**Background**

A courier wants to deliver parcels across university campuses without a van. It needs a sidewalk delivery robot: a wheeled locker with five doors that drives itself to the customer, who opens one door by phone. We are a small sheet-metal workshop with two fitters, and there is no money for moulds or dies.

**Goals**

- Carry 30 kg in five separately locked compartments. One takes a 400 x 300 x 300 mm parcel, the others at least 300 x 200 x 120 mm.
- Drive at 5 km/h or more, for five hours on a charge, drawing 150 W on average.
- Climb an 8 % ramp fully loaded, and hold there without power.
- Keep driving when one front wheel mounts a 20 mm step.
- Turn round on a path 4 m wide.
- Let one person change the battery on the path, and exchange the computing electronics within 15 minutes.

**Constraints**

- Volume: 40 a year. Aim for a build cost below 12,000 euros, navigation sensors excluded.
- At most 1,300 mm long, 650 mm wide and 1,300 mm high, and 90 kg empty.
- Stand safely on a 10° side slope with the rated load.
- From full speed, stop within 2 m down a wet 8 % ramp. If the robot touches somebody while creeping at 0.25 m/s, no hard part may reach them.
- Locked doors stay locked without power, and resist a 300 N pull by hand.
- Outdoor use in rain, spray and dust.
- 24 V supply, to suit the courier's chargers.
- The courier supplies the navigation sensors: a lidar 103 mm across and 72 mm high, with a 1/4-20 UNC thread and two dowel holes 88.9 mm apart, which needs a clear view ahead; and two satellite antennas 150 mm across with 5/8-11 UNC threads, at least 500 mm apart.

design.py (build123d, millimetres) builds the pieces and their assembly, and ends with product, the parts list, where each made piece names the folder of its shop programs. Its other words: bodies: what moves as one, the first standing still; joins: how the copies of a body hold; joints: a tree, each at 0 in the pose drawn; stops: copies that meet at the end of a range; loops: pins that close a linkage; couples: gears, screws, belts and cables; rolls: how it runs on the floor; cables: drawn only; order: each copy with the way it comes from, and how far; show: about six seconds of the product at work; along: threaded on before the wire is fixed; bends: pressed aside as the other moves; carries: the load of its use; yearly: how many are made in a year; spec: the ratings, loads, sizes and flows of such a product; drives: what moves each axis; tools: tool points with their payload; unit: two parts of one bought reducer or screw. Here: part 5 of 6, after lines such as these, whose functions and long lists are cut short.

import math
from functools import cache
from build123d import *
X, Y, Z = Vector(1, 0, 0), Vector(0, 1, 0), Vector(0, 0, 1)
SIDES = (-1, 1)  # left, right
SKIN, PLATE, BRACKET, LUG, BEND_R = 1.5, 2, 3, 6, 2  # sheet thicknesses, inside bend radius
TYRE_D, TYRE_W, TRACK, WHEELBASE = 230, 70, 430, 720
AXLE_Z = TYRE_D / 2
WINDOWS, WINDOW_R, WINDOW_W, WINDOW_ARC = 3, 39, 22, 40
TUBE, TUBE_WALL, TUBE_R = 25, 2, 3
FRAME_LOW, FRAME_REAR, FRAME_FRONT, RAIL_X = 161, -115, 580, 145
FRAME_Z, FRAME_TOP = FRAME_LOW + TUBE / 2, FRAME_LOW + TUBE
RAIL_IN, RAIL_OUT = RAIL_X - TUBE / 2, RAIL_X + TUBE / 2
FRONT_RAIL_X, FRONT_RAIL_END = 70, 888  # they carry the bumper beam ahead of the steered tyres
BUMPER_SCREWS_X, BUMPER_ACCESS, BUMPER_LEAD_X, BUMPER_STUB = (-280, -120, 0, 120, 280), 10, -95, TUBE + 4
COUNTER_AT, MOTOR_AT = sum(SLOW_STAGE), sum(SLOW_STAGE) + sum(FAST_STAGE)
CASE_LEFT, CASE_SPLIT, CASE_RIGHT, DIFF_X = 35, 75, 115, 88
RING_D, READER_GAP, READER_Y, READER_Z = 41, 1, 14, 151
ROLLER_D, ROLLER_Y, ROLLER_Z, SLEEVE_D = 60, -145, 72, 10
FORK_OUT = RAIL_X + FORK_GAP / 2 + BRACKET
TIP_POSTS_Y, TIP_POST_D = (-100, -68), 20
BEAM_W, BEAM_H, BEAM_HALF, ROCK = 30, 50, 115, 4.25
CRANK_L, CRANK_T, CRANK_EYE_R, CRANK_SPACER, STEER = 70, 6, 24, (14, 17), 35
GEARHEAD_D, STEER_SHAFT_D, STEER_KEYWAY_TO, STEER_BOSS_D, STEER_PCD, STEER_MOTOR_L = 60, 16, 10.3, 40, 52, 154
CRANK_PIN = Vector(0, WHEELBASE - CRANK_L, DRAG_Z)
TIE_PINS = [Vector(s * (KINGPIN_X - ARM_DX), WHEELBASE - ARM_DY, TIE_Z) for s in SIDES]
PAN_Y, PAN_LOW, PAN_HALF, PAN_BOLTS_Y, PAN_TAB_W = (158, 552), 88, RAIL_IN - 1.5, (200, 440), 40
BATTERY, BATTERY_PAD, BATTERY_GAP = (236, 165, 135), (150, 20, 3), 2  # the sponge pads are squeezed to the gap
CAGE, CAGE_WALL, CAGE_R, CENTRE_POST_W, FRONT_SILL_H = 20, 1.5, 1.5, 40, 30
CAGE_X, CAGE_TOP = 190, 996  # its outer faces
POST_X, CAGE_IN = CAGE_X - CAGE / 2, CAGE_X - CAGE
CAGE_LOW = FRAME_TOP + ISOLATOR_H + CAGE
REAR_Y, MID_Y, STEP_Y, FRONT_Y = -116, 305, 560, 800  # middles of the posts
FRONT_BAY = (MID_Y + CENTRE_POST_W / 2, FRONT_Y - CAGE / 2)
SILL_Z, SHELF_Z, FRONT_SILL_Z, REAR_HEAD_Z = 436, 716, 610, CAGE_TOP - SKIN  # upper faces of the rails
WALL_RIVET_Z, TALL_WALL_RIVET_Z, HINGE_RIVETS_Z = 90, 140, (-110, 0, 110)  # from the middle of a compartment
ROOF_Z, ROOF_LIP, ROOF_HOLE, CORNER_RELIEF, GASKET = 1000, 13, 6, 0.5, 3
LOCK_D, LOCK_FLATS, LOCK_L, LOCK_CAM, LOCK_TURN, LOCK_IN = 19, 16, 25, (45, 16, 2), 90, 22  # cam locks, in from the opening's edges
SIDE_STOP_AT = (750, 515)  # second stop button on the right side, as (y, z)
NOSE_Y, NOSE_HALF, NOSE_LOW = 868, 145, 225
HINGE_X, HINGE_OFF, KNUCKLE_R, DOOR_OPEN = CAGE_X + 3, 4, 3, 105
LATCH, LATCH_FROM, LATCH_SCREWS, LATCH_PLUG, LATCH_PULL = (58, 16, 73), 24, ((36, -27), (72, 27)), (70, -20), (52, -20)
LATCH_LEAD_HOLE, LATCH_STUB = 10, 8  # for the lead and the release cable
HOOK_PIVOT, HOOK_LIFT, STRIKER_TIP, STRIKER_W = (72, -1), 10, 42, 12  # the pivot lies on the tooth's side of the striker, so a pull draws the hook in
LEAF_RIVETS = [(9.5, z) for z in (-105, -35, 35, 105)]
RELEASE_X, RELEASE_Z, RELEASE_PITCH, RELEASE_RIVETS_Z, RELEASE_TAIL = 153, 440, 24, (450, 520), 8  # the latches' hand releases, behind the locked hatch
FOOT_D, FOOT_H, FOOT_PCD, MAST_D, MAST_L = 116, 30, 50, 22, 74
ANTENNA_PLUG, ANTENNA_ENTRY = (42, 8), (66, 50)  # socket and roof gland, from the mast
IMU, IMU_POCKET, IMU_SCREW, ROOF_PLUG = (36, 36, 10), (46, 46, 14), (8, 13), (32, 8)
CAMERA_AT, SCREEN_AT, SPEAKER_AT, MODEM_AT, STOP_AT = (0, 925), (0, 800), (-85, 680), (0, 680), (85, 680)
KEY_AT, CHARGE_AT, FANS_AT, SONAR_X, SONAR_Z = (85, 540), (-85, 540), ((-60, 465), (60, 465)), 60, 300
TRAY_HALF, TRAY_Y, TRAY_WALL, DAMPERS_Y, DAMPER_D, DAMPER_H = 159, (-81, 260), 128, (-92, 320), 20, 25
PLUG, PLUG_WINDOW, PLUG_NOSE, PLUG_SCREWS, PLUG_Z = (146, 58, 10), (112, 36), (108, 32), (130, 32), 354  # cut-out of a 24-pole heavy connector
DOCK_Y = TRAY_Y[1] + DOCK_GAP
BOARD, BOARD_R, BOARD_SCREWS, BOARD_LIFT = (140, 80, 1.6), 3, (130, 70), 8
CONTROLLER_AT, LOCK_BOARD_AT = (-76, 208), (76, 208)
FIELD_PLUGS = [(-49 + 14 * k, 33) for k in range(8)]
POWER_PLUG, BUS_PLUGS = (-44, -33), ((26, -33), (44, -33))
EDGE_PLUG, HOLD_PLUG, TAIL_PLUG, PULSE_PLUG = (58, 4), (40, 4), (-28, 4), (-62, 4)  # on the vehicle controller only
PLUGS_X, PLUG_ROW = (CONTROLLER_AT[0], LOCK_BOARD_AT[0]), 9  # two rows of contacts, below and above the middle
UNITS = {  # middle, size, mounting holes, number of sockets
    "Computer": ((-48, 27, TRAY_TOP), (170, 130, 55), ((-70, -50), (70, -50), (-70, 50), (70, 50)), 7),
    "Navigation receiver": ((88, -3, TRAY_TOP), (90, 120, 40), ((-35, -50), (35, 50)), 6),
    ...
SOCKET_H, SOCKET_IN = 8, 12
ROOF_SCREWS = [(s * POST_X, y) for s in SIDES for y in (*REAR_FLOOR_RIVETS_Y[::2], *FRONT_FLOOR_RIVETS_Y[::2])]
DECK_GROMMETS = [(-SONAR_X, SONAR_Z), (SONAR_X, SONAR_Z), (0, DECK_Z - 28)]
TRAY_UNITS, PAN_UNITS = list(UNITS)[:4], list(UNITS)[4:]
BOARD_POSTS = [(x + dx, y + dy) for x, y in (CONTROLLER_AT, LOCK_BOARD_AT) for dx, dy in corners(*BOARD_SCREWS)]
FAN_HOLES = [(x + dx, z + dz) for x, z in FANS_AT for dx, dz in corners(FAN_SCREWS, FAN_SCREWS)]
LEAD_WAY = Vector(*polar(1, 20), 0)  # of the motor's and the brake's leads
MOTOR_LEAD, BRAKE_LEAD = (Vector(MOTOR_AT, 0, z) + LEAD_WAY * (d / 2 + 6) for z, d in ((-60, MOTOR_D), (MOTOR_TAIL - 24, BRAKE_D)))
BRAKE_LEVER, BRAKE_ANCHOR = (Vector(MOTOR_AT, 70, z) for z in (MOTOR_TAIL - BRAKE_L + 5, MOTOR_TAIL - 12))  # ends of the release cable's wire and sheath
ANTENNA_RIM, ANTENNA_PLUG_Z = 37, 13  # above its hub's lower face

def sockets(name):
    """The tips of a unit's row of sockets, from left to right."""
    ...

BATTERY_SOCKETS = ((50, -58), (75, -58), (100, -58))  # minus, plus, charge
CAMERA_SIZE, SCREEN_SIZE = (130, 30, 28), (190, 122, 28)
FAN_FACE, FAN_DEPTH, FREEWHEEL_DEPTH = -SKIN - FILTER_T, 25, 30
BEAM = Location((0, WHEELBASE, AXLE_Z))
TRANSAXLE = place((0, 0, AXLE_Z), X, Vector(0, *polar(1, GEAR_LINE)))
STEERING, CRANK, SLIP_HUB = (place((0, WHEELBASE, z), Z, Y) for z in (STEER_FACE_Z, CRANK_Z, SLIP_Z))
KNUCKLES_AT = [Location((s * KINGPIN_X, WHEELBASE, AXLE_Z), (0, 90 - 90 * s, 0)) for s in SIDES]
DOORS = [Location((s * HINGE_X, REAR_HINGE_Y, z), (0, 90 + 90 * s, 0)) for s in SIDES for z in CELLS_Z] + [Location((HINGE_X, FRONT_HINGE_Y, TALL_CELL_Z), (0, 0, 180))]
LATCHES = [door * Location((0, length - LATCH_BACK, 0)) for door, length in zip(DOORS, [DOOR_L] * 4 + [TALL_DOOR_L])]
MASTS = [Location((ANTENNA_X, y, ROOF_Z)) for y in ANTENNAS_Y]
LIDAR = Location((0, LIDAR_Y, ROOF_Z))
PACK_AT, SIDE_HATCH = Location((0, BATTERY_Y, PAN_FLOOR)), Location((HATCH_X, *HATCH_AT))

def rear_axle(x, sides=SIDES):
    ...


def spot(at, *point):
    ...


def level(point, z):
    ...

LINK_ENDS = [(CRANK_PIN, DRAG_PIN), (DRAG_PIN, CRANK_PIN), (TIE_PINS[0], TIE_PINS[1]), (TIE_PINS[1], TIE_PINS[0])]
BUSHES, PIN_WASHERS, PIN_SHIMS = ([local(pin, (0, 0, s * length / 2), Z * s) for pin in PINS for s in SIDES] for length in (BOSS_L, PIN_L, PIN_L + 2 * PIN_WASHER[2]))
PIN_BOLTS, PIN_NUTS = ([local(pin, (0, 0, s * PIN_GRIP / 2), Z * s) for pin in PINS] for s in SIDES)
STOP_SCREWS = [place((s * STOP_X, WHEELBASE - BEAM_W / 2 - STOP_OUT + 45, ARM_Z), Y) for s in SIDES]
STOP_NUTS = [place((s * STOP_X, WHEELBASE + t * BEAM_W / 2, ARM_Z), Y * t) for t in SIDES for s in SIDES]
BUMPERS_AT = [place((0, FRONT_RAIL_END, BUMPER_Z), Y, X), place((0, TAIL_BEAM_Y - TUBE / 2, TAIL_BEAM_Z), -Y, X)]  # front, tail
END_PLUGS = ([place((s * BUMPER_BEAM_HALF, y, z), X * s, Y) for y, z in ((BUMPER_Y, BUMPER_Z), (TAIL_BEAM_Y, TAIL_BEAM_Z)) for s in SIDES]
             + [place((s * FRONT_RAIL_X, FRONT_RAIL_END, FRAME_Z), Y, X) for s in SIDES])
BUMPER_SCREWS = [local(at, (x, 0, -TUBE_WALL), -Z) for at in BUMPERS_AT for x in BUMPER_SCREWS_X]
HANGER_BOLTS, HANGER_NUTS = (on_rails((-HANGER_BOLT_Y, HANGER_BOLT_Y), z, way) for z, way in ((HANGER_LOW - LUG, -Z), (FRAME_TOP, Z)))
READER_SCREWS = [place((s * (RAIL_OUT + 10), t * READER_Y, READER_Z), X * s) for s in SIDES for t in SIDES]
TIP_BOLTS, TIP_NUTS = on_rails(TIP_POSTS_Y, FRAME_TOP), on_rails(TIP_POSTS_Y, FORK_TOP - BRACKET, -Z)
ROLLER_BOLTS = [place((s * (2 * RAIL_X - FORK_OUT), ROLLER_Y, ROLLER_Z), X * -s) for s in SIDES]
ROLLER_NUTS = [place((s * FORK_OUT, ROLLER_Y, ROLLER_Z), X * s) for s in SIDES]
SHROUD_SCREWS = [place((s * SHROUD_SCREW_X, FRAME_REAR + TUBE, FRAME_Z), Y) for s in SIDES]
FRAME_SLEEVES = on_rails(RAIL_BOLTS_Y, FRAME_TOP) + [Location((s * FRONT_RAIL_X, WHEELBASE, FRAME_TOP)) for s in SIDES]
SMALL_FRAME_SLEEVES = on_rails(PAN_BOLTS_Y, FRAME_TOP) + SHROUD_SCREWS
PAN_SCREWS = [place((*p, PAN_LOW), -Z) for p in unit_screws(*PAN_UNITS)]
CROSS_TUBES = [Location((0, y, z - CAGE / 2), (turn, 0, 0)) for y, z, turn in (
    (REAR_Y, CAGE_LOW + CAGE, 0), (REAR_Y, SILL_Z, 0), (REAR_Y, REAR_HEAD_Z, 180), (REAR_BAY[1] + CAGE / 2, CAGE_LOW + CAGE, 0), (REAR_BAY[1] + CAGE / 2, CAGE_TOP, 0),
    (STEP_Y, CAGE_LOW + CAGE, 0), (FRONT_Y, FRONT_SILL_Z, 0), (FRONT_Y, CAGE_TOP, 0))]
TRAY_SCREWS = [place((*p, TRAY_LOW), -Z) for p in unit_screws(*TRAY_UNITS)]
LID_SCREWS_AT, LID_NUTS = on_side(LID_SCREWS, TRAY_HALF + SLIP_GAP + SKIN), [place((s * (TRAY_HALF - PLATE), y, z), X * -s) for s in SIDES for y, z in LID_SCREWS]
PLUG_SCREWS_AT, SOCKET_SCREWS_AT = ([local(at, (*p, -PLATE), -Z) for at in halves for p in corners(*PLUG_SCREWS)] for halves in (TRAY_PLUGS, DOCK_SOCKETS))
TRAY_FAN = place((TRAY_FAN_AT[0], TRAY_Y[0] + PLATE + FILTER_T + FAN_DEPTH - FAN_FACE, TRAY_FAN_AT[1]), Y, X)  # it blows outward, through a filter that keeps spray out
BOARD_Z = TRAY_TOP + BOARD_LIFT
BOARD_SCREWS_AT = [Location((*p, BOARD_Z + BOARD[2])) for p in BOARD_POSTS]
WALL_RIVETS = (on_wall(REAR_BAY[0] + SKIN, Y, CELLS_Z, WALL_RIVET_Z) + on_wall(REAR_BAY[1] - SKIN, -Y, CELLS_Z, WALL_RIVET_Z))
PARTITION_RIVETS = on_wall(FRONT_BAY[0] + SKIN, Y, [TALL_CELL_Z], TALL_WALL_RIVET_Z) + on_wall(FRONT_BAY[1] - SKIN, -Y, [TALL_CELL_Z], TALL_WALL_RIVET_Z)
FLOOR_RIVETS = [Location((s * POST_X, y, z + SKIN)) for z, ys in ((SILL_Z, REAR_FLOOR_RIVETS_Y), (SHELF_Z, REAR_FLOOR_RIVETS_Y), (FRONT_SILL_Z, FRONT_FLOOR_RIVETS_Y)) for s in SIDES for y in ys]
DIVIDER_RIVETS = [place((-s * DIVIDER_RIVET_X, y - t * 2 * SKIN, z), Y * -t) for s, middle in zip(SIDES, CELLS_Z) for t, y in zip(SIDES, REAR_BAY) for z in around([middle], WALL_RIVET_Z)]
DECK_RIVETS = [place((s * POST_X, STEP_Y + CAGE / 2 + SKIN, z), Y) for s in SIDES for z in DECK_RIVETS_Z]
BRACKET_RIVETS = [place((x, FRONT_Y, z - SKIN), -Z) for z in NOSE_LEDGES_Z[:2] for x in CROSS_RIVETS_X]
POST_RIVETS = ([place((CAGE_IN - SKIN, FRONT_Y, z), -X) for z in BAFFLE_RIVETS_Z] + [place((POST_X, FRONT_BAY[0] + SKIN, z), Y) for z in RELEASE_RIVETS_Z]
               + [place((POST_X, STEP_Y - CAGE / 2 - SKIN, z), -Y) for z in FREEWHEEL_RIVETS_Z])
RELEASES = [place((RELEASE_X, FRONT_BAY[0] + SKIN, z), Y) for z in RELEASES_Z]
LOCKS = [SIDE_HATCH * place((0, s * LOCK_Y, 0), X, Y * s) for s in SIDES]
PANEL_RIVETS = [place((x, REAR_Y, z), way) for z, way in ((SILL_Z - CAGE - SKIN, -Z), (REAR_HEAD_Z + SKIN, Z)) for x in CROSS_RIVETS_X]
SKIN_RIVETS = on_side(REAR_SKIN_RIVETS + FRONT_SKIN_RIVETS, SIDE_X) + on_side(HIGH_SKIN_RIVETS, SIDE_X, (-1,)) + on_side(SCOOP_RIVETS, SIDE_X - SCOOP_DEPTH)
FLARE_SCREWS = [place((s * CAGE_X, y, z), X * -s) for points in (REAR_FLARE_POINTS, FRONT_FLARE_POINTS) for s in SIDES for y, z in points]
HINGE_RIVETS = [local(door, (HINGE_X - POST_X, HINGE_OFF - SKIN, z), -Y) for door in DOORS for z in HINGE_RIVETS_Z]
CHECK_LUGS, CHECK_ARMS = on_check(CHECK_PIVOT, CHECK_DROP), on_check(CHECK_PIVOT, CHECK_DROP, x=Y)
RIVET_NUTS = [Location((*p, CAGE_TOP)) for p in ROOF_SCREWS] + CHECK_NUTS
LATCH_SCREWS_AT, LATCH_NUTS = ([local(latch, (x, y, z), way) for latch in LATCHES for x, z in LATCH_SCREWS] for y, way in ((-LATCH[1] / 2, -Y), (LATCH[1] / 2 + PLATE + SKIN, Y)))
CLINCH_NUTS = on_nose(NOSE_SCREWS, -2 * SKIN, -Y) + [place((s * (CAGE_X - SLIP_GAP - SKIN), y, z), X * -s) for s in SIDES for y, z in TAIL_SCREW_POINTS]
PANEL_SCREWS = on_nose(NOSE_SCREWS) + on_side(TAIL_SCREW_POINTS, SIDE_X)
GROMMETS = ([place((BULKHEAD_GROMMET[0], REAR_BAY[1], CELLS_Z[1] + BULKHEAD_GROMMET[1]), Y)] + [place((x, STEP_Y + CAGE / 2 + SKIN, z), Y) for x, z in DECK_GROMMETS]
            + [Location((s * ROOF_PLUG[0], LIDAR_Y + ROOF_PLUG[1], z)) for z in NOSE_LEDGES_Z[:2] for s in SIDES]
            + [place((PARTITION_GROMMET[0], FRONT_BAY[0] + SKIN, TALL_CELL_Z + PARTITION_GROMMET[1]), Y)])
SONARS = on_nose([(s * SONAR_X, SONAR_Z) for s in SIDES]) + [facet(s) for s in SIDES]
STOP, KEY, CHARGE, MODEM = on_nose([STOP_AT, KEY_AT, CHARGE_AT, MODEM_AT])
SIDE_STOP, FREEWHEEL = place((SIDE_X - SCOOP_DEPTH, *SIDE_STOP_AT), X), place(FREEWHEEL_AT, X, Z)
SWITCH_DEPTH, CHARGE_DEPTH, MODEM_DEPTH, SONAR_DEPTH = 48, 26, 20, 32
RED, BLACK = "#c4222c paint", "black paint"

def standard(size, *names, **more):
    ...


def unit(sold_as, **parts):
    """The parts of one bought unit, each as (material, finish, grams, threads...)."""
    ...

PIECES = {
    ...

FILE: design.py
    **standard("blind rivet 4 x 8, dome, aluminium, grip 3 to 5", "Skin rivet", material="aluminium", finish=RED, grams=0.7, set=True),
    **standard("solid countersunk rivet 3 x 5, aluminium", "Leaf rivet", material="aluminium", finish=RED, grams=0.1, set=True),
    **standard("shoulder rivet 4 x 4, shoulder 6 x 2.6, nickel-plated brass", "Check rivet", material="brass", finish="nickel", grams=1.9, set=True),
    **standard("large washer ISO 7093 M8, 8.4 x 24 x 2, stainless", "Kingpin washer", material="stainless steel", finish="stainless steel", grams=6.3),
    **standard("shim ring 8 x 14 x 1, stainless, DIN 988", "Kingpin shim", material="stainless steel", finish="stainless steel", grams=0.8),
    **unit("BEARING 6001-2RS, 12 x 28 x 8, sealed", Wheel_bearing_inner=("bearing steel", "steel", 7), Wheel_bearing_outer=("bearing steel", "steel", 15)),
    **standard("ISO4017 M8x120", "Hanger bolt"), **standard("ISO4017 M8x90", "Fork bolt"), **standard("ISO4017 M8x80", "Kingpin bolt"), **standard("ISO4017 M8x50", "Long link bolt", "Crank bolt"),
    **standard("ISO4017 M8x35", "Link bolt"), **standard("ISO4017 M8x30", "Isolator bolt, thread lock"),
    **standard("ISO4017 M6x40", "Roller bolt"), **standard("ISO4017 M6x35", "Pan bolt"), **standard("ISO4017 M6x16", "Strap bolt, thread lock"), **standard("ISO4762 M8x20", "Rim screw, thread lock"),
    **standard("ISO4762 M5x35", "Shroud screw"), **standard("ISO4762 M3x16", "Reader screw, thread lock", "Inertial unit screw, thread lock"),
    **standard("ISO7380 M6x12", "Tray screw, thread lock", "Runner screw, thread lock", "Guide screw, thread lock"),
    **standard("ISO7380 M5x12", "Gearbox screw, thread lock"), **standard("ISO7380 M5x10", "Mount screw, thread lock"),
    **standard("ISO7380 M4x8", "Unit screw, thread lock", "Striker screw, thread lock", "Module screw, thread lock", "Lid screw, thread lock", "Bumper screw, thread lock",
               "Plug screw, thread lock", "Socket screw, thread lock"),
    **standard("ISO7380 M4x20", "Magnet arm screw, thread lock"),
    **standard("ISO7380 M4x12", "Camera screw"), **standard("ISO7380 M4x25", "Latch screw, thread lock"), **standard("ISO7380 M4x40", "Fan screw"),
    **standard("ISO7380 M3x6", "Board screw, thread lock"),
    **standard("ISO4026 M6x45", "Steering stop screw"), **standard("ISO4026 M5x12", "Crank set screw, thread lock"),
    **standard("TAPPING 4.2x13", "Flare screw"), **standard("TAPPING 2.9x6.5", "Encoder screw, thread lock"),
    **standard("ISO7040 M12", "Rear wheel locknut"), **standard("ISO7040 M10", "Front wheel locknut"), **standard("ISO10511 M4", "Fan locknut"),
    **standard("ISO7040 M8", "Hanger locknut", "Fork locknut", "Link locknut", "Kingpin locknut", "Buffer locknut", "Body locknut"), **standard("ISO7040 M6", "Roller locknut", "Pan locknut", "Damper locknut"),
    **standard("ISO4035 M8", "Rod jam nut", "Release nut"), **standard("ISO4035 M6", "Stop screw nut"), **standard("ISO7089 M12", "Wheel washer"), **standard("ISO7089 M16", "Hub washer"),
    **standard("ISO7089 M5", "Roof washer"), **standard("CLINCH M4", "Clinch nut", "Latch nut", "Striker nut", "Lid nut"), **standard("CLINCH M6", "Strap nut"),
    **standard("STANDOFF M3x10", "Board standoff"), **standard("INSERT M5x8", "Shroud insert"), **standard("ISO2338 4x10", "Lidar dowel"),
}


def each(piece, *numbers):
    return [f"{piece}-{n}" for n in numbers]


def first(piece, count):
    return each(piece, *range(1, count + 1))


def one(*pieces, n=1):
    return [f"{piece}-{n}" for piece in pieces]


def pair(piece, n):
    return each(piece, 2 * n - 1, 2 * n)


def share(piece, n, count):
    """The n-th set of count copies."""
    return each(piece, *range((n - 1) * count + 1, n * count + 1))


def z_of(at):
    return Plane(at).z_dir


# ---- What moves as one, and how

HANDS = (("left", -1, 1), ("right", 1, 2))  # name, side, copy number
DOOR_NAMES = ("lower left", "upper left", "lower right", "upper right", "front")
LOCK_NAMES = ("rear hatch lock", "front hatch lock")
DOOR_PLATES, DOOR_SEALS = first("Door", 4) + one("Tall door"), first("Door seal", 4) + one("Tall door seal")
STIFFENERS = first("Door stiffener", 4) + one("Tall door stiffener")

BODIES = {
    "chassis": one("Side rail"),
    "beam": one("Axle beam", "Pivot boss", "Motor plate", "Steering gearbox", "Steering motor", "Steering encoder") + first("Kingpin lug", 4) + each("Flanged bush", 5, 6) + first("Gearbox screw, thread lock", 4) + first("Stop screw nut", 4)
    + first("Kingpin washer", 4) + first("Kingpin shim", 4) + [c for piece in ("Motor post", "Kingpin", "Kingpin bolt", "Kingpin locknut", "Beam sleeve", "Steering stop screw", "Motor plate screw, thread lock", "Encoder screw, thread lock") for c in first(piece, 2)],
    "crank": one("Crank", "Steering shaft", "Crank key", "Slip hub", "Slip hub nut", "Crank set screw, thread lock", "Magnet arm", "Steering encoder magnet", "Rod end ball", "Crank spacer", "Crank bolt", "Link locknut")
    + first("Magnet arm screw, thread lock", 2),
    "drag link": one("Drag link") + each("Rod end", 1, 2) + each("Rod jam nut", 1, 2),
    "tie rod": one("Tie rod") + each("Rod end", 3, 4) + each("Rod jam nut", 3, 4),
    "motor rotor": one("Motor rotor", "Brake disc"),
    "countershaft": one("Countershaft"),
    "differential": one("Differential"),
    "hatch": one("Side hatch", "Hatch liner", "Hatch seal") + first("Lock barrel", 2) + first("Lock nut", 2),
    **{name: each("Lock plug", n) for n, name in enumerate(LOCK_NAMES, 1)},
}
for hand, side, n in HANDS:
    BODIES[f"{hand} knuckle"] = one("Knuckle", "Stub axle", "Steering arm", "Bearing spacer", "Front wheel locknut", n=n) + pair("Flanged bush", n) + each("Wheel bearing inner", n, n + 2) + each("Link locknut", n + 1)
    BODIES[f"front {hand} wheel"] = one("Front rim", "Hub cap", n=n) + one("Tyre", "Rim ring", n=n + 2) + share("Rim screw, thread lock", n + 2, WINDOWS) + each("Wheel bearing outer", n, n + 2)
    BODIES[f"rear {hand} wheel"] = one(f"{hand.title()} half-shaft") + one("Rear rim", "Rim ring", "Tyre", "Wheel key", "Hub washer", "Wheel washer", "Rear wheel locknut", "Wheel encoder ring", n=n)
    BODIES[f"rear {hand} wheel"] += share("Rim screw, thread lock", n, WINDOWS)
    BODIES[f"{hand} roller"] = each("Anti-tip roller", n)
BODIES["left knuckle"] += each("Rod end ball", 2, 3) + each("Rod spacer", 1, 2) + one("Long link bolt")
BODIES["right knuckle"] += each("Rod end ball", 4) + each("Rod spacer", 3) + one("Link bolt")
for n, name in enumerate(DOOR_NAMES, 1):
    BODIES[f"{name} door"] = [DOOR_PLATES[n - 1], DOOR_SEALS[n - 1], STIFFENERS[n - 1]] + one("Striker", "Striker shim", "Hinge door leaf", n=n) + pair("Striker nut", n) + pair("Striker screw, thread lock", n)
    BODIES[f"{name} door"] += one("Check lug", "Check rivet", n=n) + share("Leaf rivet", n, len(LEAF_RIVETS))
    BODIES[f"{name} check"] = each("Check arm", n)
    BODIES[f"{name} latch"] = each("Latch hook", n)


def hinge(name, on, at, axis, moves=None, **more):
    return {"name": name, "type": "hinge", "on": on, "moves": moves or name, "at": list(at), "axis": list(axis), **more}

JOINTS = [
    hinge("axle rock", "chassis", BEAM.position, Y, "beam", range=[-ROCK, ROCK]),
    hinge("steering", "beam", STEERING.position, Z, "crank", range=[-STEER, STEER]),  # the driver's limits; the stop screws stand 2 degrees beyond
    hinge("drag link", "crank", CRANK_PIN, Z),  # the four rod ends are ball joints that work in one plane
    *[hinge(f"{hand} kingpin", "beam", KNUCKLES_AT[n - 1].position, Z, f"{hand} knuckle") for hand, side, n in HANDS],
    hinge("tie rod", "left knuckle", TIE_PINS[0], Z),
    *[hinge(f"front {hand} wheel", f"{hand} knuckle", (side * TRACK / 2, WHEELBASE, AXLE_Z), X) for hand, side, n in HANDS],
    *[hinge(f"rear {hand} wheel", "chassis", (side * RAIL_X, 0, AXLE_Z), X) for hand, side, n in HANDS],
    *[hinge(f"{hand} roller", "chassis", (side * RAIL_X, ROLLER_Y, ROLLER_Z), X) for hand, side, n in HANDS],
    *[hinge(name, "chassis", (TRANSAXLE * Location((at, 0, CASE_LEFT + 14))).position, X) for name, at in (("differential", 0), ("countershaft", COUNTER_AT), ("motor rotor", MOTOR_AT))],
    *[hinge(f"{name} latch", "chassis", (at * Location((HOOK_PIVOT[0], 0, HOOK_PIVOT[1]))).position, Plane(at).y_dir, range=[0, HOOK_LIFT]) for name, at in zip(DOOR_NAMES, LATCHES)],
    *[hinge(f"{name} door", "chassis", at.position, z_of(at), range=[0, DOOR_OPEN], after={f"{name} latch": HOOK_LIFT}, holds_by=one("Latch hook", "Striker", n=n))
      for n, (name, at) in enumerate(zip(DOOR_NAMES, DOORS), 1)],
    *[hinge(f"{name} check", f"{name} door", at.position, Z) for name, at in zip(DOOR_NAMES, CHECK_ARMS)],
    {"name": "hatch", "type": "slide", "on": "chassis", "moves": "hatch", "at": list(SIDE_HATCH.position), "axis": list(X), "range": [0, 50], "comes_out": True,
     "after": {name: LOCK_TURN for name in LOCK_NAMES}, "holds_by": one("Lock plug", "Right centre post")},
    *[hinge(name, "hatch", at.position, X, range=[0, LOCK_TURN], holds_by=one("Lock plug", "Lock barrel", n=n)) for n, (name, at) in enumerate(zip(LOCK_NAMES, LOCKS), 1)],
]

# ---- Joins

CENTRE_POSTS, FRONT_POSTS = one("Left centre post", "Right centre post"), one("Left front post", "Right front post")
LATCH_WALLS = one("Lower bulkhead", "Upper bulkhead") * 2 + one("Centre partition")
CAGE_WELDS = [seam for n in (1, 2) for seam in (
    *[(f"Rear post-{n}", c) for c in (*each("Cross tube", 1, 2, 3), *pair("Shelf rail", n), f"Rear roof rail-{n}")],
    *[(CENTRE_POSTS[n - 1], c) for c in (*each("Cross tube", 4, 5), *pair("Shelf rail", n), *one("Rear roof rail", "Front roof rail", "Front sill", n=n))],
    *[(f"Step post-{n}", c) for c in ("Cross tube-6", f"Front sill-{n}")],
    *[(FRONT_POSTS[n - 1], c) for c in (*each("Cross tube", 7, 8), *one("Front roof rail", "Front sill", n=n))],
    *[(f"Base rail-{n}", c) for c in each("Cross tube", 1, 4, 6)])]
MEMBERS = one("Rear member") + first("Cross member", 2)
WELDS = [  # MIG on steel, TIG on the cage, spot welds on the sheets
    *[(rail, member) for rail in first("Side rail", 2) for member in MEMBERS],
    *[(rail, other) for rail in first("Front rail", 2) for other in (MEMBERS[-1], *first("Pivot hanger", 2))],
    *[(f"Bumper post-{n}", other) for n in (1, 2) for other in (f"Front rail-{n}", "Bumper beam-1")],
    *[(f"Tail hanger-{n}", other) for n in (1, 2) for other in ("Rear member-1", "Bumper beam-2")],
    *[("Battery pan-1", c) for c in first("Battery stop", 2)], *[("Dock plate-1", c) for c in first("Tray runner", 2)], one("Electronics tray", "Tray handle"), ("Side hatch-1", "Hatch liner-1"),
    *[("Axle beam-1", c) for c in ("Pivot boss-1", *first("Kingpin lug", 4), *first("Motor post", 2))],
    *[(f"Knuckle-{n}", c) for n in (1, 2) for c in one("Stub axle", "Steering arm", n=n)],
    *CAGE_WELDS,
    *[(plate, c) for n, plate in enumerate(DOOR_PLATES, 1) for c in (STIFFENERS[n - 1], f"Check lug-{n}")],
]
CLINCHED_IN = [c for c in (*first("Nose bracket", 2), "Splash deck-1", "Service panel-1", "Service panel-1") for _ in SIDES]
PRESSED = [
    *zip(first("Flanged bush", 6), [c for c in (*first("Knuckle", 2), "Pivot boss-1") for _ in SIDES]),
    *zip(first("Tyre", 4), first("Rear rim", 2) + first("Front rim", 2)),  # drawn onto the seats by the rim's screws
    *zip(first("Wheel bearing outer", 4), first("Front rim", 2) * 2),
    *zip(first("Clinch nut", len(CLINCH_NUTS)), CLINCHED_IN),
    *[(c, sheet) for n, wall in enumerate(LATCH_WALLS, 1) for nut, sheet in (("Latch nut", wall), ("Striker nut", STIFFENERS[n - 1])) for c in pair(nut, n)],
    *zip(first("Strap nut", 2), first("Battery stop", 2)),
    *[(c, "Electronics tray-1") for c in first("Board standoff", len(BOARD_POSTS)) + first("Lid nut", len(LID_NUTS))],
    *[(c, "Shroud-1") for c in first("Shroud insert", 2)],
    *[(c, "Lidar base-1") for c in first("Lidar dowel", 2)],
    *zip(first("Tube end plug", len(END_PLUGS)), each("Bumper beam", 1, 1, 2, 2) + first("Front rail", 2)),  # by their ribs
]
CRIMPED = zip(first("Rivet nut", len(RIVET_NUTS)), [c for n in (1, 2) for c in one("Rear roof rail", "Front roof rail", n=n) for _ in SIDES]
              + [c for n in (1, 2) for c in (f"Shelf rail-{2 * n}", f"Rear roof rail-{n}")] + ["Front roof rail-2"])
SNAPPED = [*zip(first("Grommet", len(GROMMETS)), ["Upper bulkhead-1", *["Splash deck-1"] * len(DECK_GROMMETS), *each("Nose bracket", 1, 1, 2, 2), "Centre partition-1"]),
           *zip(first("Hub cap", 2), first("Front rim", 2))]
STAKED = [(f"Hinge rivet-{k + 1}", f"Hinge post leaf-{k // len(HINGE_RIVETS_Z) + 1}") for k in range(len(HINGE_RIVETS))]  # blind rivets, set from outside
STAKED += [pair_ for n, plate in enumerate(DOOR_PLATES, 1) for pair_ in (one("Check rivet", "Check lug", n=n), *[(c, plate) for c in share("Leaf rivet", n, len(LEAF_RIVETS))])]
GLUED = [
    *zip(DOOR_SEALS, DOOR_PLATES), *zip(first("Roof gasket", 2), first("Rear roof rail", 2)),  # the sponge and the rubber pads are self-adhesive
    *zip(first("Roof end gasket", 2), ("Rear panel-1", "Cross tube-8")), one("Hatch seal", "Side hatch"), one("Lid gasket", "Tray lid"),
    one("Tray filter", "Electronics tray"),  # by a border of peelable tape
    *zip(first("Battery pad", 3), first("Battery stop", 2) + one("Battery strap")), *zip(first("Axle pad", 4), first("Axle cap", 2) + first("Axle hanger", 2)),
    ("Steering encoder magnet-1", "Magnet arm-1"), *zip(first("Wheel encoder ring", 2), one("Left half-shaft", "Right half-shaft")),  # with retaining compound
    *[(c, "Roof-1") for c in (*first("Antenna foot", 2), "Lidar base-1")], ("Camera window-1", "Nose-1"),  # screwed down on a bed of elastic sealant
    *zip(first("Antenna mast", 2) * 2, first("Antenna foot", 2) + first("Antenna base", 2)),  # screwed in with thread lock
]

# ---- Order of assembly


def put(names, way=None, travel=30, **more):
    step = {"put": [names] if isinstance(names, str) else list(names), **more}
    return {**step, "from": [round(v, 4) + 0 for v in way], "travel": travel} if way else step


def driven(piece, places, numbers=None, travel=15):
    """Fasteners go in along their own axes: one step for each direction."""
    ways = {}
    for n, at in enumerate(places, 1):
        if numbers is None or n in numbers:
            ways.setdefault(tuple(round(v, 4) + 0 for v in z_of(at)), []).append(f"{piece}-{n}")
    return [put(names, way, travel) for way, names in ways.items()]


def group(name, *steps):
    return {"group": name, "steps": list(steps)}


def cage_side(n):
    return group(f"cage side {n}", put(CENTRE_POSTS[n - 1]), put([*pair("Shelf rail", n), f"Rear roof rail-{n}"], -Y), put(f"Rear post-{n}", -Y),
                 put(one("Front sill", "Front roof rail", n=n), Y), put(FRONT_POSTS[n - 1], Y), put(f"Step post-{n}", -Z))


def pin_steps(n, way):
    """The thrust washers slide in with 2 mm to spare, the shims fill what is left, and the bolt draws the stack solid."""
    return [put(pair("Kingpin washer", n), way), put(pair("Kingpin shim", n), way), *driven("Kingpin bolt", PIN_BOLTS, [n], 85),
            put(f"Kingpin locknut-{n}", path=[list(z_of(PIN_NUTS[n - 1]) * 25), list(way * 100)])]


def knuckle_steps(hand, side, n):
    return [
        group(f"{hand} knuckle", put(f"Knuckle-{n}"), put(f"Stub axle-{n}", X * side), put(f"Steering arm-{n}", -Y), *driven("Flanged bush", BUSHES, (2 * n - 1, 2 * n)), put(f"Kingpin-{n}", Z, 50)),
        put(f"@{hand} knuckle", X * side, 100), *pin_steps(n, Y),
    ]


def tyre_steps(rim, n, inward):
    return [put(rim), put(f"Tyre-{n}", inward, 80), put(f"Rim ring-{n}", inward, 40), put(share("Rim screw, thread lock", n, WINDOWS), inward, 40)]


def wheel_steps(hand, side, n):
    out = X * side
    return [
        put(f"Wheel encoder reader-{n}", out), *driven("Reader screw, thread lock", READER_SCREWS, (2 * n - 1, 2 * n), 20), put(f"Wheel encoder ring-{n}", out, 110),
        put(f"Hub washer-{n}", out, 65), put(f"Wheel key-{n}", Z, 10), group(f"rear {hand} wheel", *tyre_steps(f"Rear rim-{n}", n, -out)),
        put(f"@rear {hand} wheel", out, 90), put(f"Wheel washer-{n}", out), put(f"Rear wheel locknut-{n}", out),
        group(f"front {hand} wheel", *tyre_steps(f"Front rim-{n}", n + 2, -out), put(one("Wheel bearing inner", "Wheel bearing outer", n=n), -out, 40),
              put(f"Bearing spacer-{n}", out, 40), put(one("Wheel bearing inner", "Wheel bearing outer", n=n + 2), out)),
        put(f"@front {hand} wheel", out, 80), put(f"Front wheel locknut-{n}", out), put(f"Hub cap-{n}", out),
    ]


def link_steps(name, rod, numbers):
    ways = [LINK_ENDS[n - 1][0] - LINK_ENDS[n - 1][1] for n in numbers]
    return group(name, put(rod), *[step for n, way in zip(numbers, ways) for step in (put(f"Rod jam nut-{n}", way.normalized()), put(one("Rod end", "Rod end ball", n=n), way.normalized()))])


def door_steps(n):
    inward = Plane(DOORS[n - 1]).x_dir
    return [
        group(f"door {n}", put(STIFFENERS[n - 1]), put(pair("Striker nut", n), -inward), put(DOOR_PLATES[n - 1], -inward), put(f"Check lug-{n}", inward),
              put(one("Hinge door leaf", "Hinge post leaf", n=n), inward), put(share("Leaf rivet", n, len(LEAF_RIVETS)), -inward), put(f"Check arm-{n}", Z), put(f"Check rivet-{n}", Z),
              put(f"Striker shim-{n}", inward), put(f"Striker-{n}", inward), put(pair("Striker screw, thread lock", n), inward), put(DOOR_SEALS[n - 1], inward)),
        put(f"@door {n}", -inward, 60, aside={f"Latch hook-{n}": list(z_of(LATCHES[n - 1]) * 5)}),  # the hook swings aside, and the hinge is riveted with the door open
        put(f"Check pin, thread lock-{n}", path=[[0, 0, -20], list(inward * 40), [0, 0, CAGE_TOP - SILL_Z]]),
    ]


def latch_steps(n):
    """A latch is screwed on, and changed, from inside its compartment."""
    front = -Plane(LATCHES[n - 1]).y_dir
    return [put(f"Latch spacer-{n}", front), put(one("Latch case", "Latch hook", n=n), front), put(pair("Latch screw, thread lock", n), front)]


def wall_steps(wall, *fittings):
    return group(wall, put(wall), *driven("Latch nut", LATCH_NUTS, [k for n, other in enumerate(LATCH_WALLS, 1) if other == wall for k in (2 * n - 1, 2 * n)]), *fittings)


def skin_steps(skin, flare_copy, side, screws, *fittings):
    return [group(skin, put(skin), put(flare_copy, X * side), *driven("Flare screw", FLARE_SCREWS, screws), *fittings), put(f"@{skin}", X * side, 70)]


def fitting_steps(fitting, nut, at, depth):
    return [put(fitting, z_of(at), depth + 5), put(nut, -z_of(at), depth + 5)]


TRANSAXLE_PARTS = (one("Left gear case", "Right gear case", "Motor stator", "Motor rotor", "Brake body", "Brake disc", "Countershaft", "Differential", "Left half-shaft", "Right half-shaft")
                   + first("Half-shaft bearing", 4) + first("Countershaft bearing", 2) + first("Motor bearing", 2) + first("Shaft seal", 2))
UNIT_SCREWS = PAN_SCREWS + TRAY_SCREWS
CHASSIS_ORDER = [
    put("Side rail-1"), put(MEMBERS, X), put("Side rail-2", X), put(first("Front rail", 2), Y), put(first("Pivot hanger", 2), -Z),
    put(first("Bumper post", 2), -Z), put("Bumper beam-1", -Z), put(first("Tail hanger", 2), -Z), put("Bumper beam-2", -Y),
    *driven("Frame sleeve", FRAME_SLEEVES, travel=25), *driven("Small frame sleeve", SMALL_FRAME_SLEEVES, travel=25),
    *[put(one("Axle buffer", "Axle buffer stud", n=n), -Z, 40) for n in (1, 2)], put(first("Buffer locknut", 2), Z),
    group("shroud", put("Shroud-1"), put(first("Shroud insert", 2), Y)), put("@shroud", -Y), *driven("Shroud screw", SHROUD_SCREWS, travel=40),
    *driven("Tube end plug", END_PLUGS), put(one("Bumper rail", "Bumper"), Y, 40), put(one("Bumper rail", "Bumper", n=2), -Y, 40), *driven("Bumper screw, thread lock", BUMPER_SCREWS, travel=40),
    group("front axle",
          put("Axle beam-1"), put("Pivot boss-1", Y, 50), put(each("Kingpin lug", 2, 3) + first("Motor post", 2), Z), put(each("Kingpin lug", 1, 4), -Z),
          *driven("Flanged bush", BUSHES, (5, 6)), put("Kingpin-3", Y, 50), put(first("Beam sleeve", 2), Y), *driven("Steering stop screw", STOP_SCREWS, travel=45), *driven("Stop screw nut", STOP_NUTS),
          *[step for hand in HANDS for step in knuckle_steps(*hand)],
          put("Steering encoder-1", Z), put(first("Encoder screw, thread lock", 2), Z)),
    put("@front axle", -Z, 100), *pin_steps(3, -Z),
    group("steering drive", put(one("Steering gearbox", "Steering motor", "Steering shaft")), put("Motor plate-1", -Z, 40), put(first("Gearbox screw, thread lock", 4), -Z),
          put("Crank key-1", Y),
          group("crank", put("Slip hub-1"), put("Crank-1", Z), put("Slip hub nut-1", Z)), put("@crank", -Z, 40), put("Crank set screw, thread lock-1", -X),
          put("Magnet arm-1", -Z), put(first("Magnet arm screw, thread lock", 2) + one("Steering encoder magnet"), -Z)),
    put("@steering drive", Z, 50), put(first("Motor plate screw, thread lock", 2), Z, 20),
    link_steps("drag link", "Drag link-1", (1, 2)), link_steps("tie rod", "Tie rod-1", (3, 4)),
    put("@drag link", -Y, 40), put(one("Crank spacer", "Rod spacer"), -Y), put("Crank bolt-1", Z, 55), put("Link locknut-1", -Z),
    put("@tie rod", -Z), put(each("Rod spacer", 2, 3), -Y), put(one("Link bolt", "Long link bolt"), Z, 55), put(each("Link locknut", 2, 3), -Z),
    put(first("Axle hanger", 2), -Z), put(each("Axle pad", 3, 4), -Z, 55), put(TRANSAXLE_PARTS, -Z, 130), put(each("Axle pad", 1, 2), -Z), put(first("Axle cap", 2), -Z),
    *driven("Hanger bolt", HANGER_BOLTS, travel=125), *driven("Hanger locknut", HANGER_NUTS),
    *driven("Fork bolt", TIP_BOLTS, travel=95), put(first("Anti-tip post", 4), -Z, 70), put(first("Anti-tip fork", 2), -Z), *driven("Fork locknut", TIP_NUTS),
    *[step for n in (1, 2) for step in (group(f"roller {n}", put(f"Anti-tip roller-{n}"), put(f"Roller sleeve-{n}", X)), put(f"@roller {n}", -Z, 60))],
    *driven("Roller bolt", ROLLER_BOLTS, travel=45), *driven("Roller locknut", ROLLER_NUTS),
    *[group(f"stop {n}", put(f"Battery stop-{n}"), put(f"Strap nut-{n}", -Z, 10)) for n in (1, 2)],
    group("pan", put("Battery pan-1"), put("@stop 1", Z, 100), put("@stop 2", Z, 100), put("Battery pad-1", Y), put("Battery pad-2", -Y),
          put(one(*PAN_UNITS), Z, 100), *driven("Unit screw, thread lock", UNIT_SCREWS, range(1, len(PAN_SCREWS) + 1))),
    put("@pan", Z, 105), put(first("Pan bolt", 4), Z, 40), put(first("Pan locknut", 4), -Z),
    *[step for hand in HANDS for step in wheel_steps(*hand)],
]
BODY_ORDER = [
    cage_side(1), cage_side(2), put("@cage side 1"), put(first("Cross tube", len(CROSS_TUBES)), X), put("@cage side 2", X), put(first("Base rail", 2), -Z),
    *driven("Rivet nut", RIVET_NUTS), put(first("Cage sleeve", 6) + first("Small cage sleeve", 4), Z, 20),
    *[put(one("Isolator", "Isolator plate", "Isolator stud", n=n), -Z) for n in range(1, 7)], put(first("Isolator bolt, thread lock", 6), Z, 35),
    *[put(one("Damper", "Damper stud", "Damper plate", n=n), Z, 35) for n in range(1, 5)], put(first("Damper locknut", 4), -Z),
    group("dock", put("Dock plate-1"), put("Tray runner-1", -X), put("Tray runner-2", X), put(first("Dock socket", 2) + first("Guide pin", 2), -Y),
          put(first("Socket screw, thread lock", len(SOCKET_SCREWS_AT)) + first("Guide screw, thread lock", 2), Y, 45)),
    put("@dock", path=[[0, 0, 5], [0, -480, 0]]), put(first("Runner screw, thread lock", 2), Z),
    wall_steps("Lower bulkhead-1"), wall_steps("Upper bulkhead-1"), put("@Lower bulkhead-1", path=[[0, -5, 0], [-390, 0, 0]]), put("@Upper bulkhead-1", path=[[0, -5, 0], [-390, 0, 0]]),
    put(first("Back wall", 2), -X, 390), *driven("Wall rivet", WALL_RIVETS), put("Grommet-1", -Y),
    put("Shelf-1", path=[[0, 0, 22], [-390, 0, 0]]), *driven("Floor rivet", FLOOR_RIVETS, range(1, 7)), put("Divider-1", Z, 570), *driven("Divider rivet", DIVIDER_RIVETS, range(1, 5)),
    *[step for n in (1, 3) for step in latch_steps(n) + door_steps(n)],
    put("Shelf-2", path=[[0, 0, 22], [-390, 0, 0]]), *driven("Floor rivet", FLOOR_RIVETS, range(7, 13)), put("Divider-2", Z, 290), *driven("Divider rivet", DIVIDER_RIVETS, range(5, 9)),
    *[step for n in (2, 4) for step in latch_steps(n)],
    wall_steps("Centre partition-1", put("Grommet-9", -Y)),
    put("@Centre partition-1", path=[[0, 30, 0], [390, 0, 0]]), put("Front partition-1", X, 390), *driven("Partition rivet", PARTITION_RIVETS), *latch_steps(5),
    put("Front floor-1", path=[[0, 0, 22], [-390, 0, 0]]), *driven("Floor rivet", FLOOR_RIVETS, range(13, 19)),
    *[group(sheet, put(sheet), put(pair("Clinch nut", n), -Y), put(each("Grommet", *grommets), way)) for n, (sheet, grommets, way) in
      enumerate((("Nose bracket-1", (5, 6), Z), ("Nose bracket-2", (7, 8), Z), ("Splash deck-1", (2, 3, 4), Y)), 1)],
    put("@Nose bracket-1", -Z), put("@Nose bracket-2", -Z), put("@Splash deck-1", Y), put("Nose baffle-1", Y, 60),
    group("releases", put("Release bracket-1"), put(first("Release knob", len(RELEASES)), Y), put(first("Release nut", len(RELEASES)), -Y)), put("@releases", path=[[0, 15, 0], [100, 0, 0]]),
    group("freewheel", put("Freewheel bracket-1"), *fitting_steps("Freewheel handle-1", "Handle nut-1", FREEWHEEL, FREEWHEEL_DEPTH)), put("@freewheel", path=[[0, -10, 0], [100, 0, 0]]),
    *driven("Bracket rivet", DECK_RIVETS + BRACKET_RIVETS + POST_RIVETS),
    *skin_steps("Rear skin-1", "Rear flare-1", -1, (1, 2, 3)), *skin_steps("Rear skin-2", "Rear flare-2", 1, (4, 5, 6)),
    *skin_steps("Left front skin-1", "Front flare-1", -1, (7, 8)),
    *skin_steps("Right front skin-1", "Front flare-2", 1, (9, 10), *fitting_steps(one("Emergency stop button", "Emergency stop head", n=2), "Switch nut-3", SIDE_STOP, SWITCH_DEPTH)),
    *driven("Skin rivet", SKIN_RIVETS),
    *[step for n in (2, 4, 5) for step in door_steps(n)], *driven("Hinge rivet", HINGE_RIVETS),
    put("Rear panel-1", -Y, 50), *driven("Panel rivet", PANEL_RIVETS),
    group("nose", put("Nose-1"), put(one("Camera", "Touch screen", "Speaker") + first("Fan filter", 2), -Y), put(first("Fan spacer", len(FAN_HOLES)), -Y),
          put("Camera window-1", Y), put(first("Camera screw", 2) + first("Module screw, thread lock", 6), Y),
          *[put(one("Fan frame", "Fan rotor", n=n), -Y) for n in (1, 2)], put(first("Fan screw", len(FAN_HOLES)), Y, 45), put(first("Fan locknut", len(FAN_HOLES)), -Y),
          *fitting_steps(one("Emergency stop button", "Emergency stop head"), "Switch nut-1", STOP, SWITCH_DEPTH), *fitting_steps("Key switch-1", "Switch nut-2", KEY, SWITCH_DEPTH),
          *fitting_steps("Charge socket-1", "Socket nut-1", CHARGE, CHARGE_DEPTH), *fitting_steps("Cellular antenna-1", "Antenna nut-1", MODEM, MODEM_DEPTH),
          *[step for n, at in enumerate(SONARS, 1) for step in fitting_steps(f"Ultrasonic sensor-{n}", f"Sensor nut-{n}", at, SONAR_DEPTH)]),
    put("@nose", Y, 70), *driven("Panel screw, thread lock", PANEL_SCREWS, range(1, 7)),
    group("lidar", put("Lidar base-1"), put(first("Lidar dowel", 2) + one("Lidar O-ring"), Z), put(one("Lidar", "Lidar window"), Z, 35), put(one("Lidar screw", "Inertial unit"), -Z), put(first("Inertial unit screw, thread lock", 2), -Z, 20)),
    group("roof", put("Roof-1"), put(first("Antenna foot", 2) + first("Cable gland", 2), Z), put("@lidar", Z), put(first("Mount screw, thread lock", 12) + first("Gland nut", 2), -Z),
          put(first("Antenna mast", 2), Z), *[put(one("Antenna base", "Antenna dome", n=n), Z) for n in (1, 2)]),
    put(first("Roof gasket", 2), Z), put(first("Roof end gasket", 2), Z), put(first("Roof washer", len(ROOF_SCREWS)), Z), put("@roof", Z), put(first("Roof screw, thread lock", len(ROOF_SCREWS)), Z, 20),
]
BOX_ORDER = [  # the box is wired and tried on the bench; it docks, and comes out again, behind the service panel
    group("lid", put("Tray lid-1"), put("Lid gasket-1", -Z)),
    group("tray", put("Electronics tray-1"), put(first("Board standoff", len(BOARD_POSTS)), -Z), put("Tray handle-1", -Y), *driven("Lid nut", LID_NUTS),
          put(first("Tray plug", 2) + one("Tray filter"), Y), *driven("Plug screw, thread lock", PLUG_SCREWS_AT),
          put("Fan filter-3", Y), put(share("Fan spacer", 3, 4), Y), put(one("Fan frame", "Fan rotor", n=3), Z, 100), put(share("Fan screw", 3, 4), -Y, 45), put(share("Fan locknut", 3, 4), Y),
          put(one(*TRAY_UNITS), Z, 130), *driven("Unit screw, thread lock", UNIT_SCREWS, range(len(PAN_SCREWS) + 1, len(UNIT_SCREWS) + 1)),
          put(one("Vehicle controller board", "Lock board"), Z, 130), *driven("Board screw, thread lock", BOARD_SCREWS_AT), put("@lid", Z), *driven("Lid screw, thread lock", LID_SCREWS_AT)),
    put("@tray", -Y, 460), put(first("Tray screw, thread lock", 2), path=[[0, 0, 40], [0, -120, 0]]),
    group("service panel", put("Service panel-1"), *driven("Clinch nut", CLINCH_NUTS, range(7, 11))), put("@service panel", -Y, 50), *driven("Panel screw, thread lock", PANEL_SCREWS, range(7, 11)),
]
HATCH_WAY = [[0, 0, 190], [350, 0, 0]]
BATTERY_ORDER = [  # the battery goes in, and is changed, through the side hatch of the standing robot
    put(one("Battery case", "Battery lid", "Battery cells", "Battery management board"), path=HATCH_WAY),
    group("strap", put("Battery strap-1"), put("Battery pad-3", -Z)), put("@strap", path=HATCH_WAY), put(first("Strap bolt, thread lock", 2), path=HATCH_WAY),
    group("hatch", put("Side hatch-1"), put("Hatch liner-1", -X), put("Hatch seal-1", -X), put(first("Lock barrel", 2), X), put(first("Lock nut", 2), -X)),
    *[put(f"Lock plug-{n}", X, 40, turn={"at": list(at.position), "axis": list(X), "angle": LOCK_TURN}) for n, at in enumerate(LOCKS, 1)],
    put("@hatch", X, 40),  # the plugs ride in with it, and the key turns them home
]
ORDER = [*CHASSIS_ORDER, group("body", *BODY_ORDER), put("@body", Z, 260), put(first("Body locknut", 6), -Z), *BOX_ORDER, *BATTERY_ORDER]

# ---- Cables


def cable(d, *corners_, finish="black rubber", on_beam=0):
    """A cable from corner to corner, each rounded at 3.5 diameters; its first on_beam points move with the axle beam."""
    points = [Vector(p) for p in corners_]
    ways = [(b - a).normalized() for a, b in zip(points, points[1:])]
    through = [(points[0], ways[0])]
    for corner, a, b in zip(points[1:], ways, ways[1:]):
        back = 3.5 * d * math.tan(math.radians(a.get_angle(b)) / 2)
        through += [(corner - a * back, a), (corner + b * back, b)]
    through.append((points[-1], ways[-1]))
    return {"d": d, "finish": finish, "through": [["beam" if k < on_beam else "chassis", [round(v, 2) for v in p], [round(v, 4) for v in way]] for k, (p, way) in enumerate(through)]}


def docked(d, *corners_, on_beam=0, **more):
    """A lead in two lengths: the first ends in a dock socket, and the second runs on from the box's plug."""
    points = [Vector(p) for p in corners_]
    k = 1 + max(k for k, p in enumerate(points) if p.Y > DOCK_Y)
    socket, plug = (Vector(points[k].X, y, points[k].Z) for y in (DOCK_Y + 2 * PLATE, TRAY_Y[1] - PLATE))
    return cable(d, *points[:k], socket, on_beam=on_beam, **more), cable(d, plug, *points[k:], **more)


def drop(socket, z):
    """The last two corners of a cable that comes in level at z and goes down into a socket."""
    return level(socket, z), socket


def jumper(d, a, b, z, **more):
    return cable(d, a, level(a, z), *drop(b, z), **more)


def plugs(board_at, points):
    return [Vector(board_at[0] + x, board_at[1] + y, BOARD_Z + BOARD[2]) for x, y in points]


COMPUTER, RECEIVER, ROUTER, CONVERTER, TRACTION, STEERER, CONTACTOR, FUSES = map(sockets, UNITS)
PACK = [spot(PACK_AT, *p, BATTERY[2] + SOCKET_H) for p in BATTERY_SOCKETS]
(INPUTS, CONTROLLER_BACK), (OUTPUTS, LOCK_BACK) = ([plugs(at, points) for points in (FIELD_PLUGS, (POWER_PLUG, *BUS_PLUGS))] for at in (CONTROLLER_AT, LOCK_BOARD_AT))
EDGE, HOLD, TAIL, PULSES = plugs(CONTROLLER_AT, (EDGE_PLUG, HOLD_PLUG, TAIL_PLUG, PULSE_PLUG))
LEFT_ROW, RIGHT_ROW = ([Vector((a.X + b.X) / 2, TRAY_Y[1], PLUG_Z + PLUG_ROW) for a, b in zip(row, row[1:])] for row in (INPUTS, OUTPUTS))  # upper contacts; the lower ones lie over the boards' plugs
WALL_Y, POWER = STEP_Y + CAGE / 2, {"finish": "red rubber"}
RISE_Y, DROP_Y, GAP_DROP_Y, SIDE_LANE_X = WALL_Y - 30, MID_Y + 17, MID_Y + 8, CAGE_IN - 4  # leads keep round the battery's way out


def to_plug(plug, z, y=DROP_Y):
    """Down from the level z, through the dock's lower row and into a board's plug."""
    row = PLUG_Z - PLUG_ROW
    return (plug.X, y, z), (plug.X, y, row), *drop(plug, row)


def to_unit(contact, socket, z, inside, y=DROP_Y):
    """From the level z, through a contact of the dock's upper row, and on at the level inside to a unit."""
    return (contact.X, y, z), (contact.X, y, contact.Z), contact - Y * 40, *drop(socket, inside)


def to_pan(socket, z, x):
    """Down between the two dock sockets' leads."""
    return (x, DROP_Y + 4, z), (x, DROP_Y + 4, 310), *drop(socket, 230)


def latch_stub(n, at):
    return spot(LATCHES[n], at[0], LATCH[1] / 2 + LATCH_STUB, at[1])


def from_latch(n, y):
    start, plug = latch_stub(n, LATCH_PLUG), OUTPUTS[n]
    return docked(3.5, start, (start.X, y, start.Z), (start.X, y, start.Z - 30), (plug.X, y, start.Z - 75), *to_plug(plug, 400, GAP_DROP_Y))


def hand_release(n, knob, x):
    start, end, y = latch_stub(n, LATCH_PULL), spot(RELEASES[knob], 0, 0, -RELEASE_TAIL), MID_Y - 4
    lane = [(x, y, z) for z in (start.Z - 55, end.Z) if z >= end.Z]
    return cable(3, start, (start.X, y, start.Z), (start.X, y, start.Z - 22), *lane, (end.X, y, end.Z), end, finish="grey plastic")


def down_nose(start, x, y, z):
    """Corners of a lead that leaves a module sideways, drops past the nose brackets and runs back under the front floor."""
    return start, (x, start.Y, start.Z), (x, y, start.Z - 45), (x, y, z), (x, RISE_Y, z)


def from_back(start, x, z, y=FRONT_Y + 2):
    """The same for a fitting whose lead leaves at its back."""
    lane = FRONT_Y + CAGE / 2 + 4
    return start, (start.X, y, start.Z), (x, y, start.Z - 30), (x, lane, FRONT_SILL_Z + 15), (x, lane, z)


def straight_back(start, z):
    return start, (start.X, WHEELBASE, start.Z), (start.X, WALL_Y + 60, z)


def through_deck(x, dz, z, y=RISE_Y):
    return (x, WALL_Y + 60, SONAR_Z + dz), (x, y, SONAR_Z + dz), (x, y, z)


def from_sonar(n, dx, z):
    start, bend = (spot(SONARS[n], 0, 0, -SONAR_DEPTH - more) for more in (0, 25))
    return docked(3.5, start, bend, *through_deck(SIDES[n % 2] * SONAR_X + dx, 2, z), *to_plug(INPUTS[4 + n], z))


def from_reader(n, z):
    start, plug = spot(rear_axle(RAIL_OUT)[n], RING_D / 2 + READER_GAP + 29, 0, 5), INPUTS[n]
    x, y = SIDES[n] * SIDE_LANE_X, DROP_Y + 23
    return docked(4, start, level(start, FRAME_TOP), (x, 20, CAGE_LOW), (x, 60, z), (x, y, z), *[(plug.X + 30, y, z)] * n, *to_plug(plug, z, y)[1:])


def from_antenna(n, z):
    plug, entry = spot(MASTS[n], *ANTENNA_PLUG, FOOT_H + MAST_L + ANTENNA_PLUG_Z), spot(MASTS[n], *ANTENNA_ENTRY, 0)
    return plug, level(plug, plug.Z - 30), level(entry, ROOF_Z + 34), level(entry, z)


def from_roof(side, z):
    start = spot(LIDAR, side * ROOF_PLUG[0], ROOF_PLUG[1], -PLATE - 3)
    return start, level(start, z), (start.X, RISE_Y, z)

def from_transaxle(lead, z, socket):
    start, way = spot(TRANSAXLE, *lead), spot(TRANSAXLE, *(lead + LEAD_WAY)) - spot(TRANSAXLE, *lead)
    return start, start + way * ((z - start.Z) / way.Z), *drop(socket, z)


def bowed(d, a, b, y, z, **more):
    """A jumper that passes round the leads between its ends."""
    return cable(d, a, level(a, z), (0, y, z), *drop(b, z), **more)


WALL_HOLE, PARTITION_HOLE, ANTENNA_DROP_Y = GROMMETS[0].position, GROMMETS[-1].position, MID_Y + 14
CAMERA_LEAD, SCREEN_LEAD = (Vector(at[0] - size[0] / 2 - 6, NOSE_Y - SKIN - 20, at[1]) for at, size in ((CAMERA_AT, CAMERA_SIZE), (SCREEN_AT, SCREEN_SIZE)))
STOP_BACK, KEY_BACK, SIDE_STOP_BACK = (spot(at, 0, 0, -SWITCH_DEPTH) for at in (STOP, KEY, SIDE_STOP))
FAN_LEADS = [Vector(x, NOSE_Y + FAN_FACE - FAN_DEPTH, z) for x, z in FANS_AT]
TRAY_FAN_LEAD, TRAY_LANE_X = spot(TRAY_FAN, 40, 0, FAN_FACE - FAN_DEPTH + 5), TRAY_HALF - 12
(BUMPER_LEAD, TAIL_LEAD), MOTOR_HOLE_Z = [spot(at, BUMPER_LEAD_X, 0, -BUMPER_STUB) for at in BUMPERS_AT], DECK_GROMMETS[2][1]
RAIL_LANE_X, PAN_LANE_X, BOWDEN_X, BOWDEN_Y = -FRONT_RAIL_X - TUBE / 2 - 2, -BATTERY[0] / 2 - 4, RAIL_IN - 12, FRONT_BAY[0] + 1
HANDLE_BACK, SHEATH_END, WIRE_END = spot(FREEWHEEL, 0, 0, -FREEWHEEL_DEPTH), spot(TRANSAXLE, *BRAKE_ANCHOR), spot(TRANSAXLE, *BRAKE_LEVER)

# Supply rails. The 7.5 mm leads are single cores of 10 mm2, the drive motor's two of 6 mm2; every other cable carries both poles.
#   24 V, 60 A: battery > fuse box > contactor, pole 1 > traction driver (50 A; drive motor 18 A rated, 42 A peak); back by the fuse box's negative bar.
#   24 V, 10 A: fuse box > contactor, pole 2 > steering driver (motor 2.5 A, 6 A peak).
#   24 V, 10 A: fuse box > key switch > converter. Charge socket > third 10 A fuse > the battery's management board.
#   Brake, 0.8 A: traction driver > contactor, pole 3 > the hand release's switch > brake coil. The driver won't drive while that loop is open.
#   12 V, 15 A: converter > computer (camera, screen, speaker), receiver (antennas, inertial unit), router (lidar by PoE, cellular antenna), both boards.
#   Vehicle controller: 5 V and inputs for both wheel encoders, the steering encoder and four ultrasonic sensors. It passes the left wheel's pulses on to the receiver.
#   Stop loop, 12 V, 0.4 A: plug STOP > both stop buttons > contactor's coil > plug HOLD > contactor's own auxiliary contact > plug EDGE > front safety edge > plug TAIL > tail safety edge > watchdog output.
#     Any break opens all three poles, and the auxiliary contact keeps them open when the break closes again. The spring brake then closes whatever the motor feeds back.
#     Second contacts tell the controller whether a button or which edge has tripped. On the operator's command its reset outputs bridge auxiliary contact and pressed edge,
#     never the buttons or the other edge: for 0.2 s to pull the contactor in, or, while an edge is pressed, for 2 s at most with the drive held to creeping away from it.
#   Speeds. Only the rear tyres brake, so from 1.64 m/s a stop takes 0.7 m dry, 1 m wet and 1.8 m down a wet 8 % ramp. The controller slows from 3 m before
#     whatever lidar or camera see in its way, and creeps at 0.25 m/s within 1 m; driving straight, a stop then ends within the edge's travel; at full lock the edge's outer end overruns it. At full lock it holds 1 m/s.
#   Lock board: five latches (2 A pulses, one at a time, each with its position switch), two fans in the nose and one in the electronics box.
#   CAN: computer > vehicle controller > lock board > steering driver > traction driver.
#   Every lead of the electronics box parts at its dock.
#   Leads are tied to the tubes every 150 mm, with a service loop at the nose and the roof; ties and loops aren't drawn
CABLES = [
    # Power in the pan
    jumper(7.5, PACK[0], FUSES[5], 275), jumper(7.5, PACK[1], FUSES[6], 275, **POWER), jumper(6, PACK[2], FUSES[7], 270, **POWER),
    bowed(7.5, FUSES[2], CONTACTOR[5], 283, 190, **POWER), jumper(7.5, CONTACTOR[2], TRACTION[1], 190, **POWER), jumper(7.5, FUSES[4], TRACTION[4], 178),
    bowed(6, FUSES[3], CONTACTOR[4], 275, 205, **POWER), jumper(6, CONTACTOR[3], STEERER[2], 216, **POWER),
    *[cable(6, *from_transaxle(MOTOR_LEAD + Z * 3.5 * s, 223, socket), **POWER) for s, socket in zip(SIDES, TRACTION[2:4])],
    jumper(4, TRACTION[0], CONTACTOR[0], 175), cable(4, *from_transaxle(BRAKE_LEAD, 219, CONTACTOR[1])), jumper(4, STEERER[0], TRACTION[5], 165),
    cable(5, spot(STEERING, 0, 0, STEER_MOTOR_L + 4), (0, WHEELBASE, MOTOR_HOLE_Z), (0, RISE_Y - 5, MOTOR_HOLE_Z), (0, RISE_Y - 5, 505), (0, DROP_Y + 13, 505), (0, DROP_Y + 13, 229), (0, 265, 229),
          *drop(STEERER[3], 229), on_beam=2, **POWER),
    cable(6, *straight_back(KEY_BACK - X * 4, 530), *drop(FUSES[0], 530), **POWER), *docked(6, *straight_back(KEY_BACK + X * 4, 530), *to_unit(RIGHT_ROW[1], CONVERTER[0], 530, 363), **POWER),
    cable(6, *straight_back(spot(CHARGE, 0, 0, -CHARGE_DEPTH), 521), *to_pan(FUSES[1], 521, 5), **POWER),
    # The stop loop
    *docked(4, *from_back(STOP_BACK + X * 4, 143, 546), (143, RISE_Y, 546), *to_plug(INPUTS[3], 546)),
    cable(4, *from_back(STOP_BACK - X * 4, 134, 553), (105, SIDE_STOP_AT[0] + 4, 553), (105, SIDE_STOP_AT[0] + 4, SIDE_STOP_AT[1]), SIDE_STOP_BACK + Y * 4),
    cable(4, SIDE_STOP_BACK - Y * 4, (105, SIDE_STOP_AT[0] - 4, SIDE_STOP_AT[1]), *to_pan(CONTACTOR[6], 513, -5)),
    *docked(4, CONTACTOR[7], level(CONTACTOR[7], 275), *to_unit(LEFT_ROW[6], HOLD, 320, 363)[:2], (LEFT_ROW[6].X, HOLD.Y, LEFT_ROW[6].Z), HOLD),
    *docked(4, BUMPER_LEAD, BUMPER_LEAD - Y * 18, (RAIL_LANE_X, BUMPER_LEAD.Y - 18, FRAME_Z), (RAIL_LANE_X, FRAME_FRONT + 50, FRAME_Z), (RAIL_LANE_X, FRAME_FRONT + 15, FRAME_TOP + 3),
            (PAN_LANE_X, PAN_Y[1] - 5, FRAME_TOP + 3), (PAN_LANE_X, DROP_Y + 8, FRAME_TOP + 3), *to_unit(LEFT_ROW[0], EDGE, 240, 320)[:3], level(LEFT_ROW[0] - Y * 40, 320),
            (HOLD.X - 6, HOLD.Y + 18, 320), *drop(EDGE, 320)),
    *docked(4, TAIL_LEAD, (TAIL_LEAD.X, FRAME_REAR - 15, TAIL_LEAD.Z), (-FORK_OUT - 6, FRAME_REAR - 15, TAIL_LEAD.Z), (-FORK_OUT - 6, TIP_POSTS_Y[0] + 5, 125),
            (-FORK_OUT - 6, TIP_POSTS_Y[0] + 5, LEFT_ROW[1].Z), (-SIDE_LANE_X, DROP_Y + 11, LEFT_ROW[1].Z), (LEFT_ROW[1].X, DROP_Y + 11, LEFT_ROW[1].Z),
            (LEFT_ROW[1].X, TAIL.Y, LEFT_ROW[1].Z), TAIL),
    # Inside the electronics box
    *[jumper(5, CONVERTER[k], socket, z, **POWER) for k, socket, z in ((1, COMPUTER[1], 352), (4, LOCK_BACK[0], 325), (5, RECEIVER[1], 338))],
    bowed(5, CONVERTER[2], ROUTER[3], 185, 325, **POWER), bowed(5, CONVERTER[3], CONTROLLER_BACK[0], 190, 332, **POWER), bowed(4, CONTROLLER_BACK[2], LOCK_BACK[1], 195, 305),
    jumper(4, COMPUTER[0], CONTROLLER_BACK[1], 346), jumper(5, COMPUTER[2], ROUTER[0], 360, finish="blue plastic"), jumper(4, COMPUTER[6], RECEIVER[2], 350),
    *docked(4, STEERER[1], level(STEERER[1], 223), *to_unit(RIGHT_ROW[2], LOCK_BACK[2], 223, 330, DROP_Y + 4)),
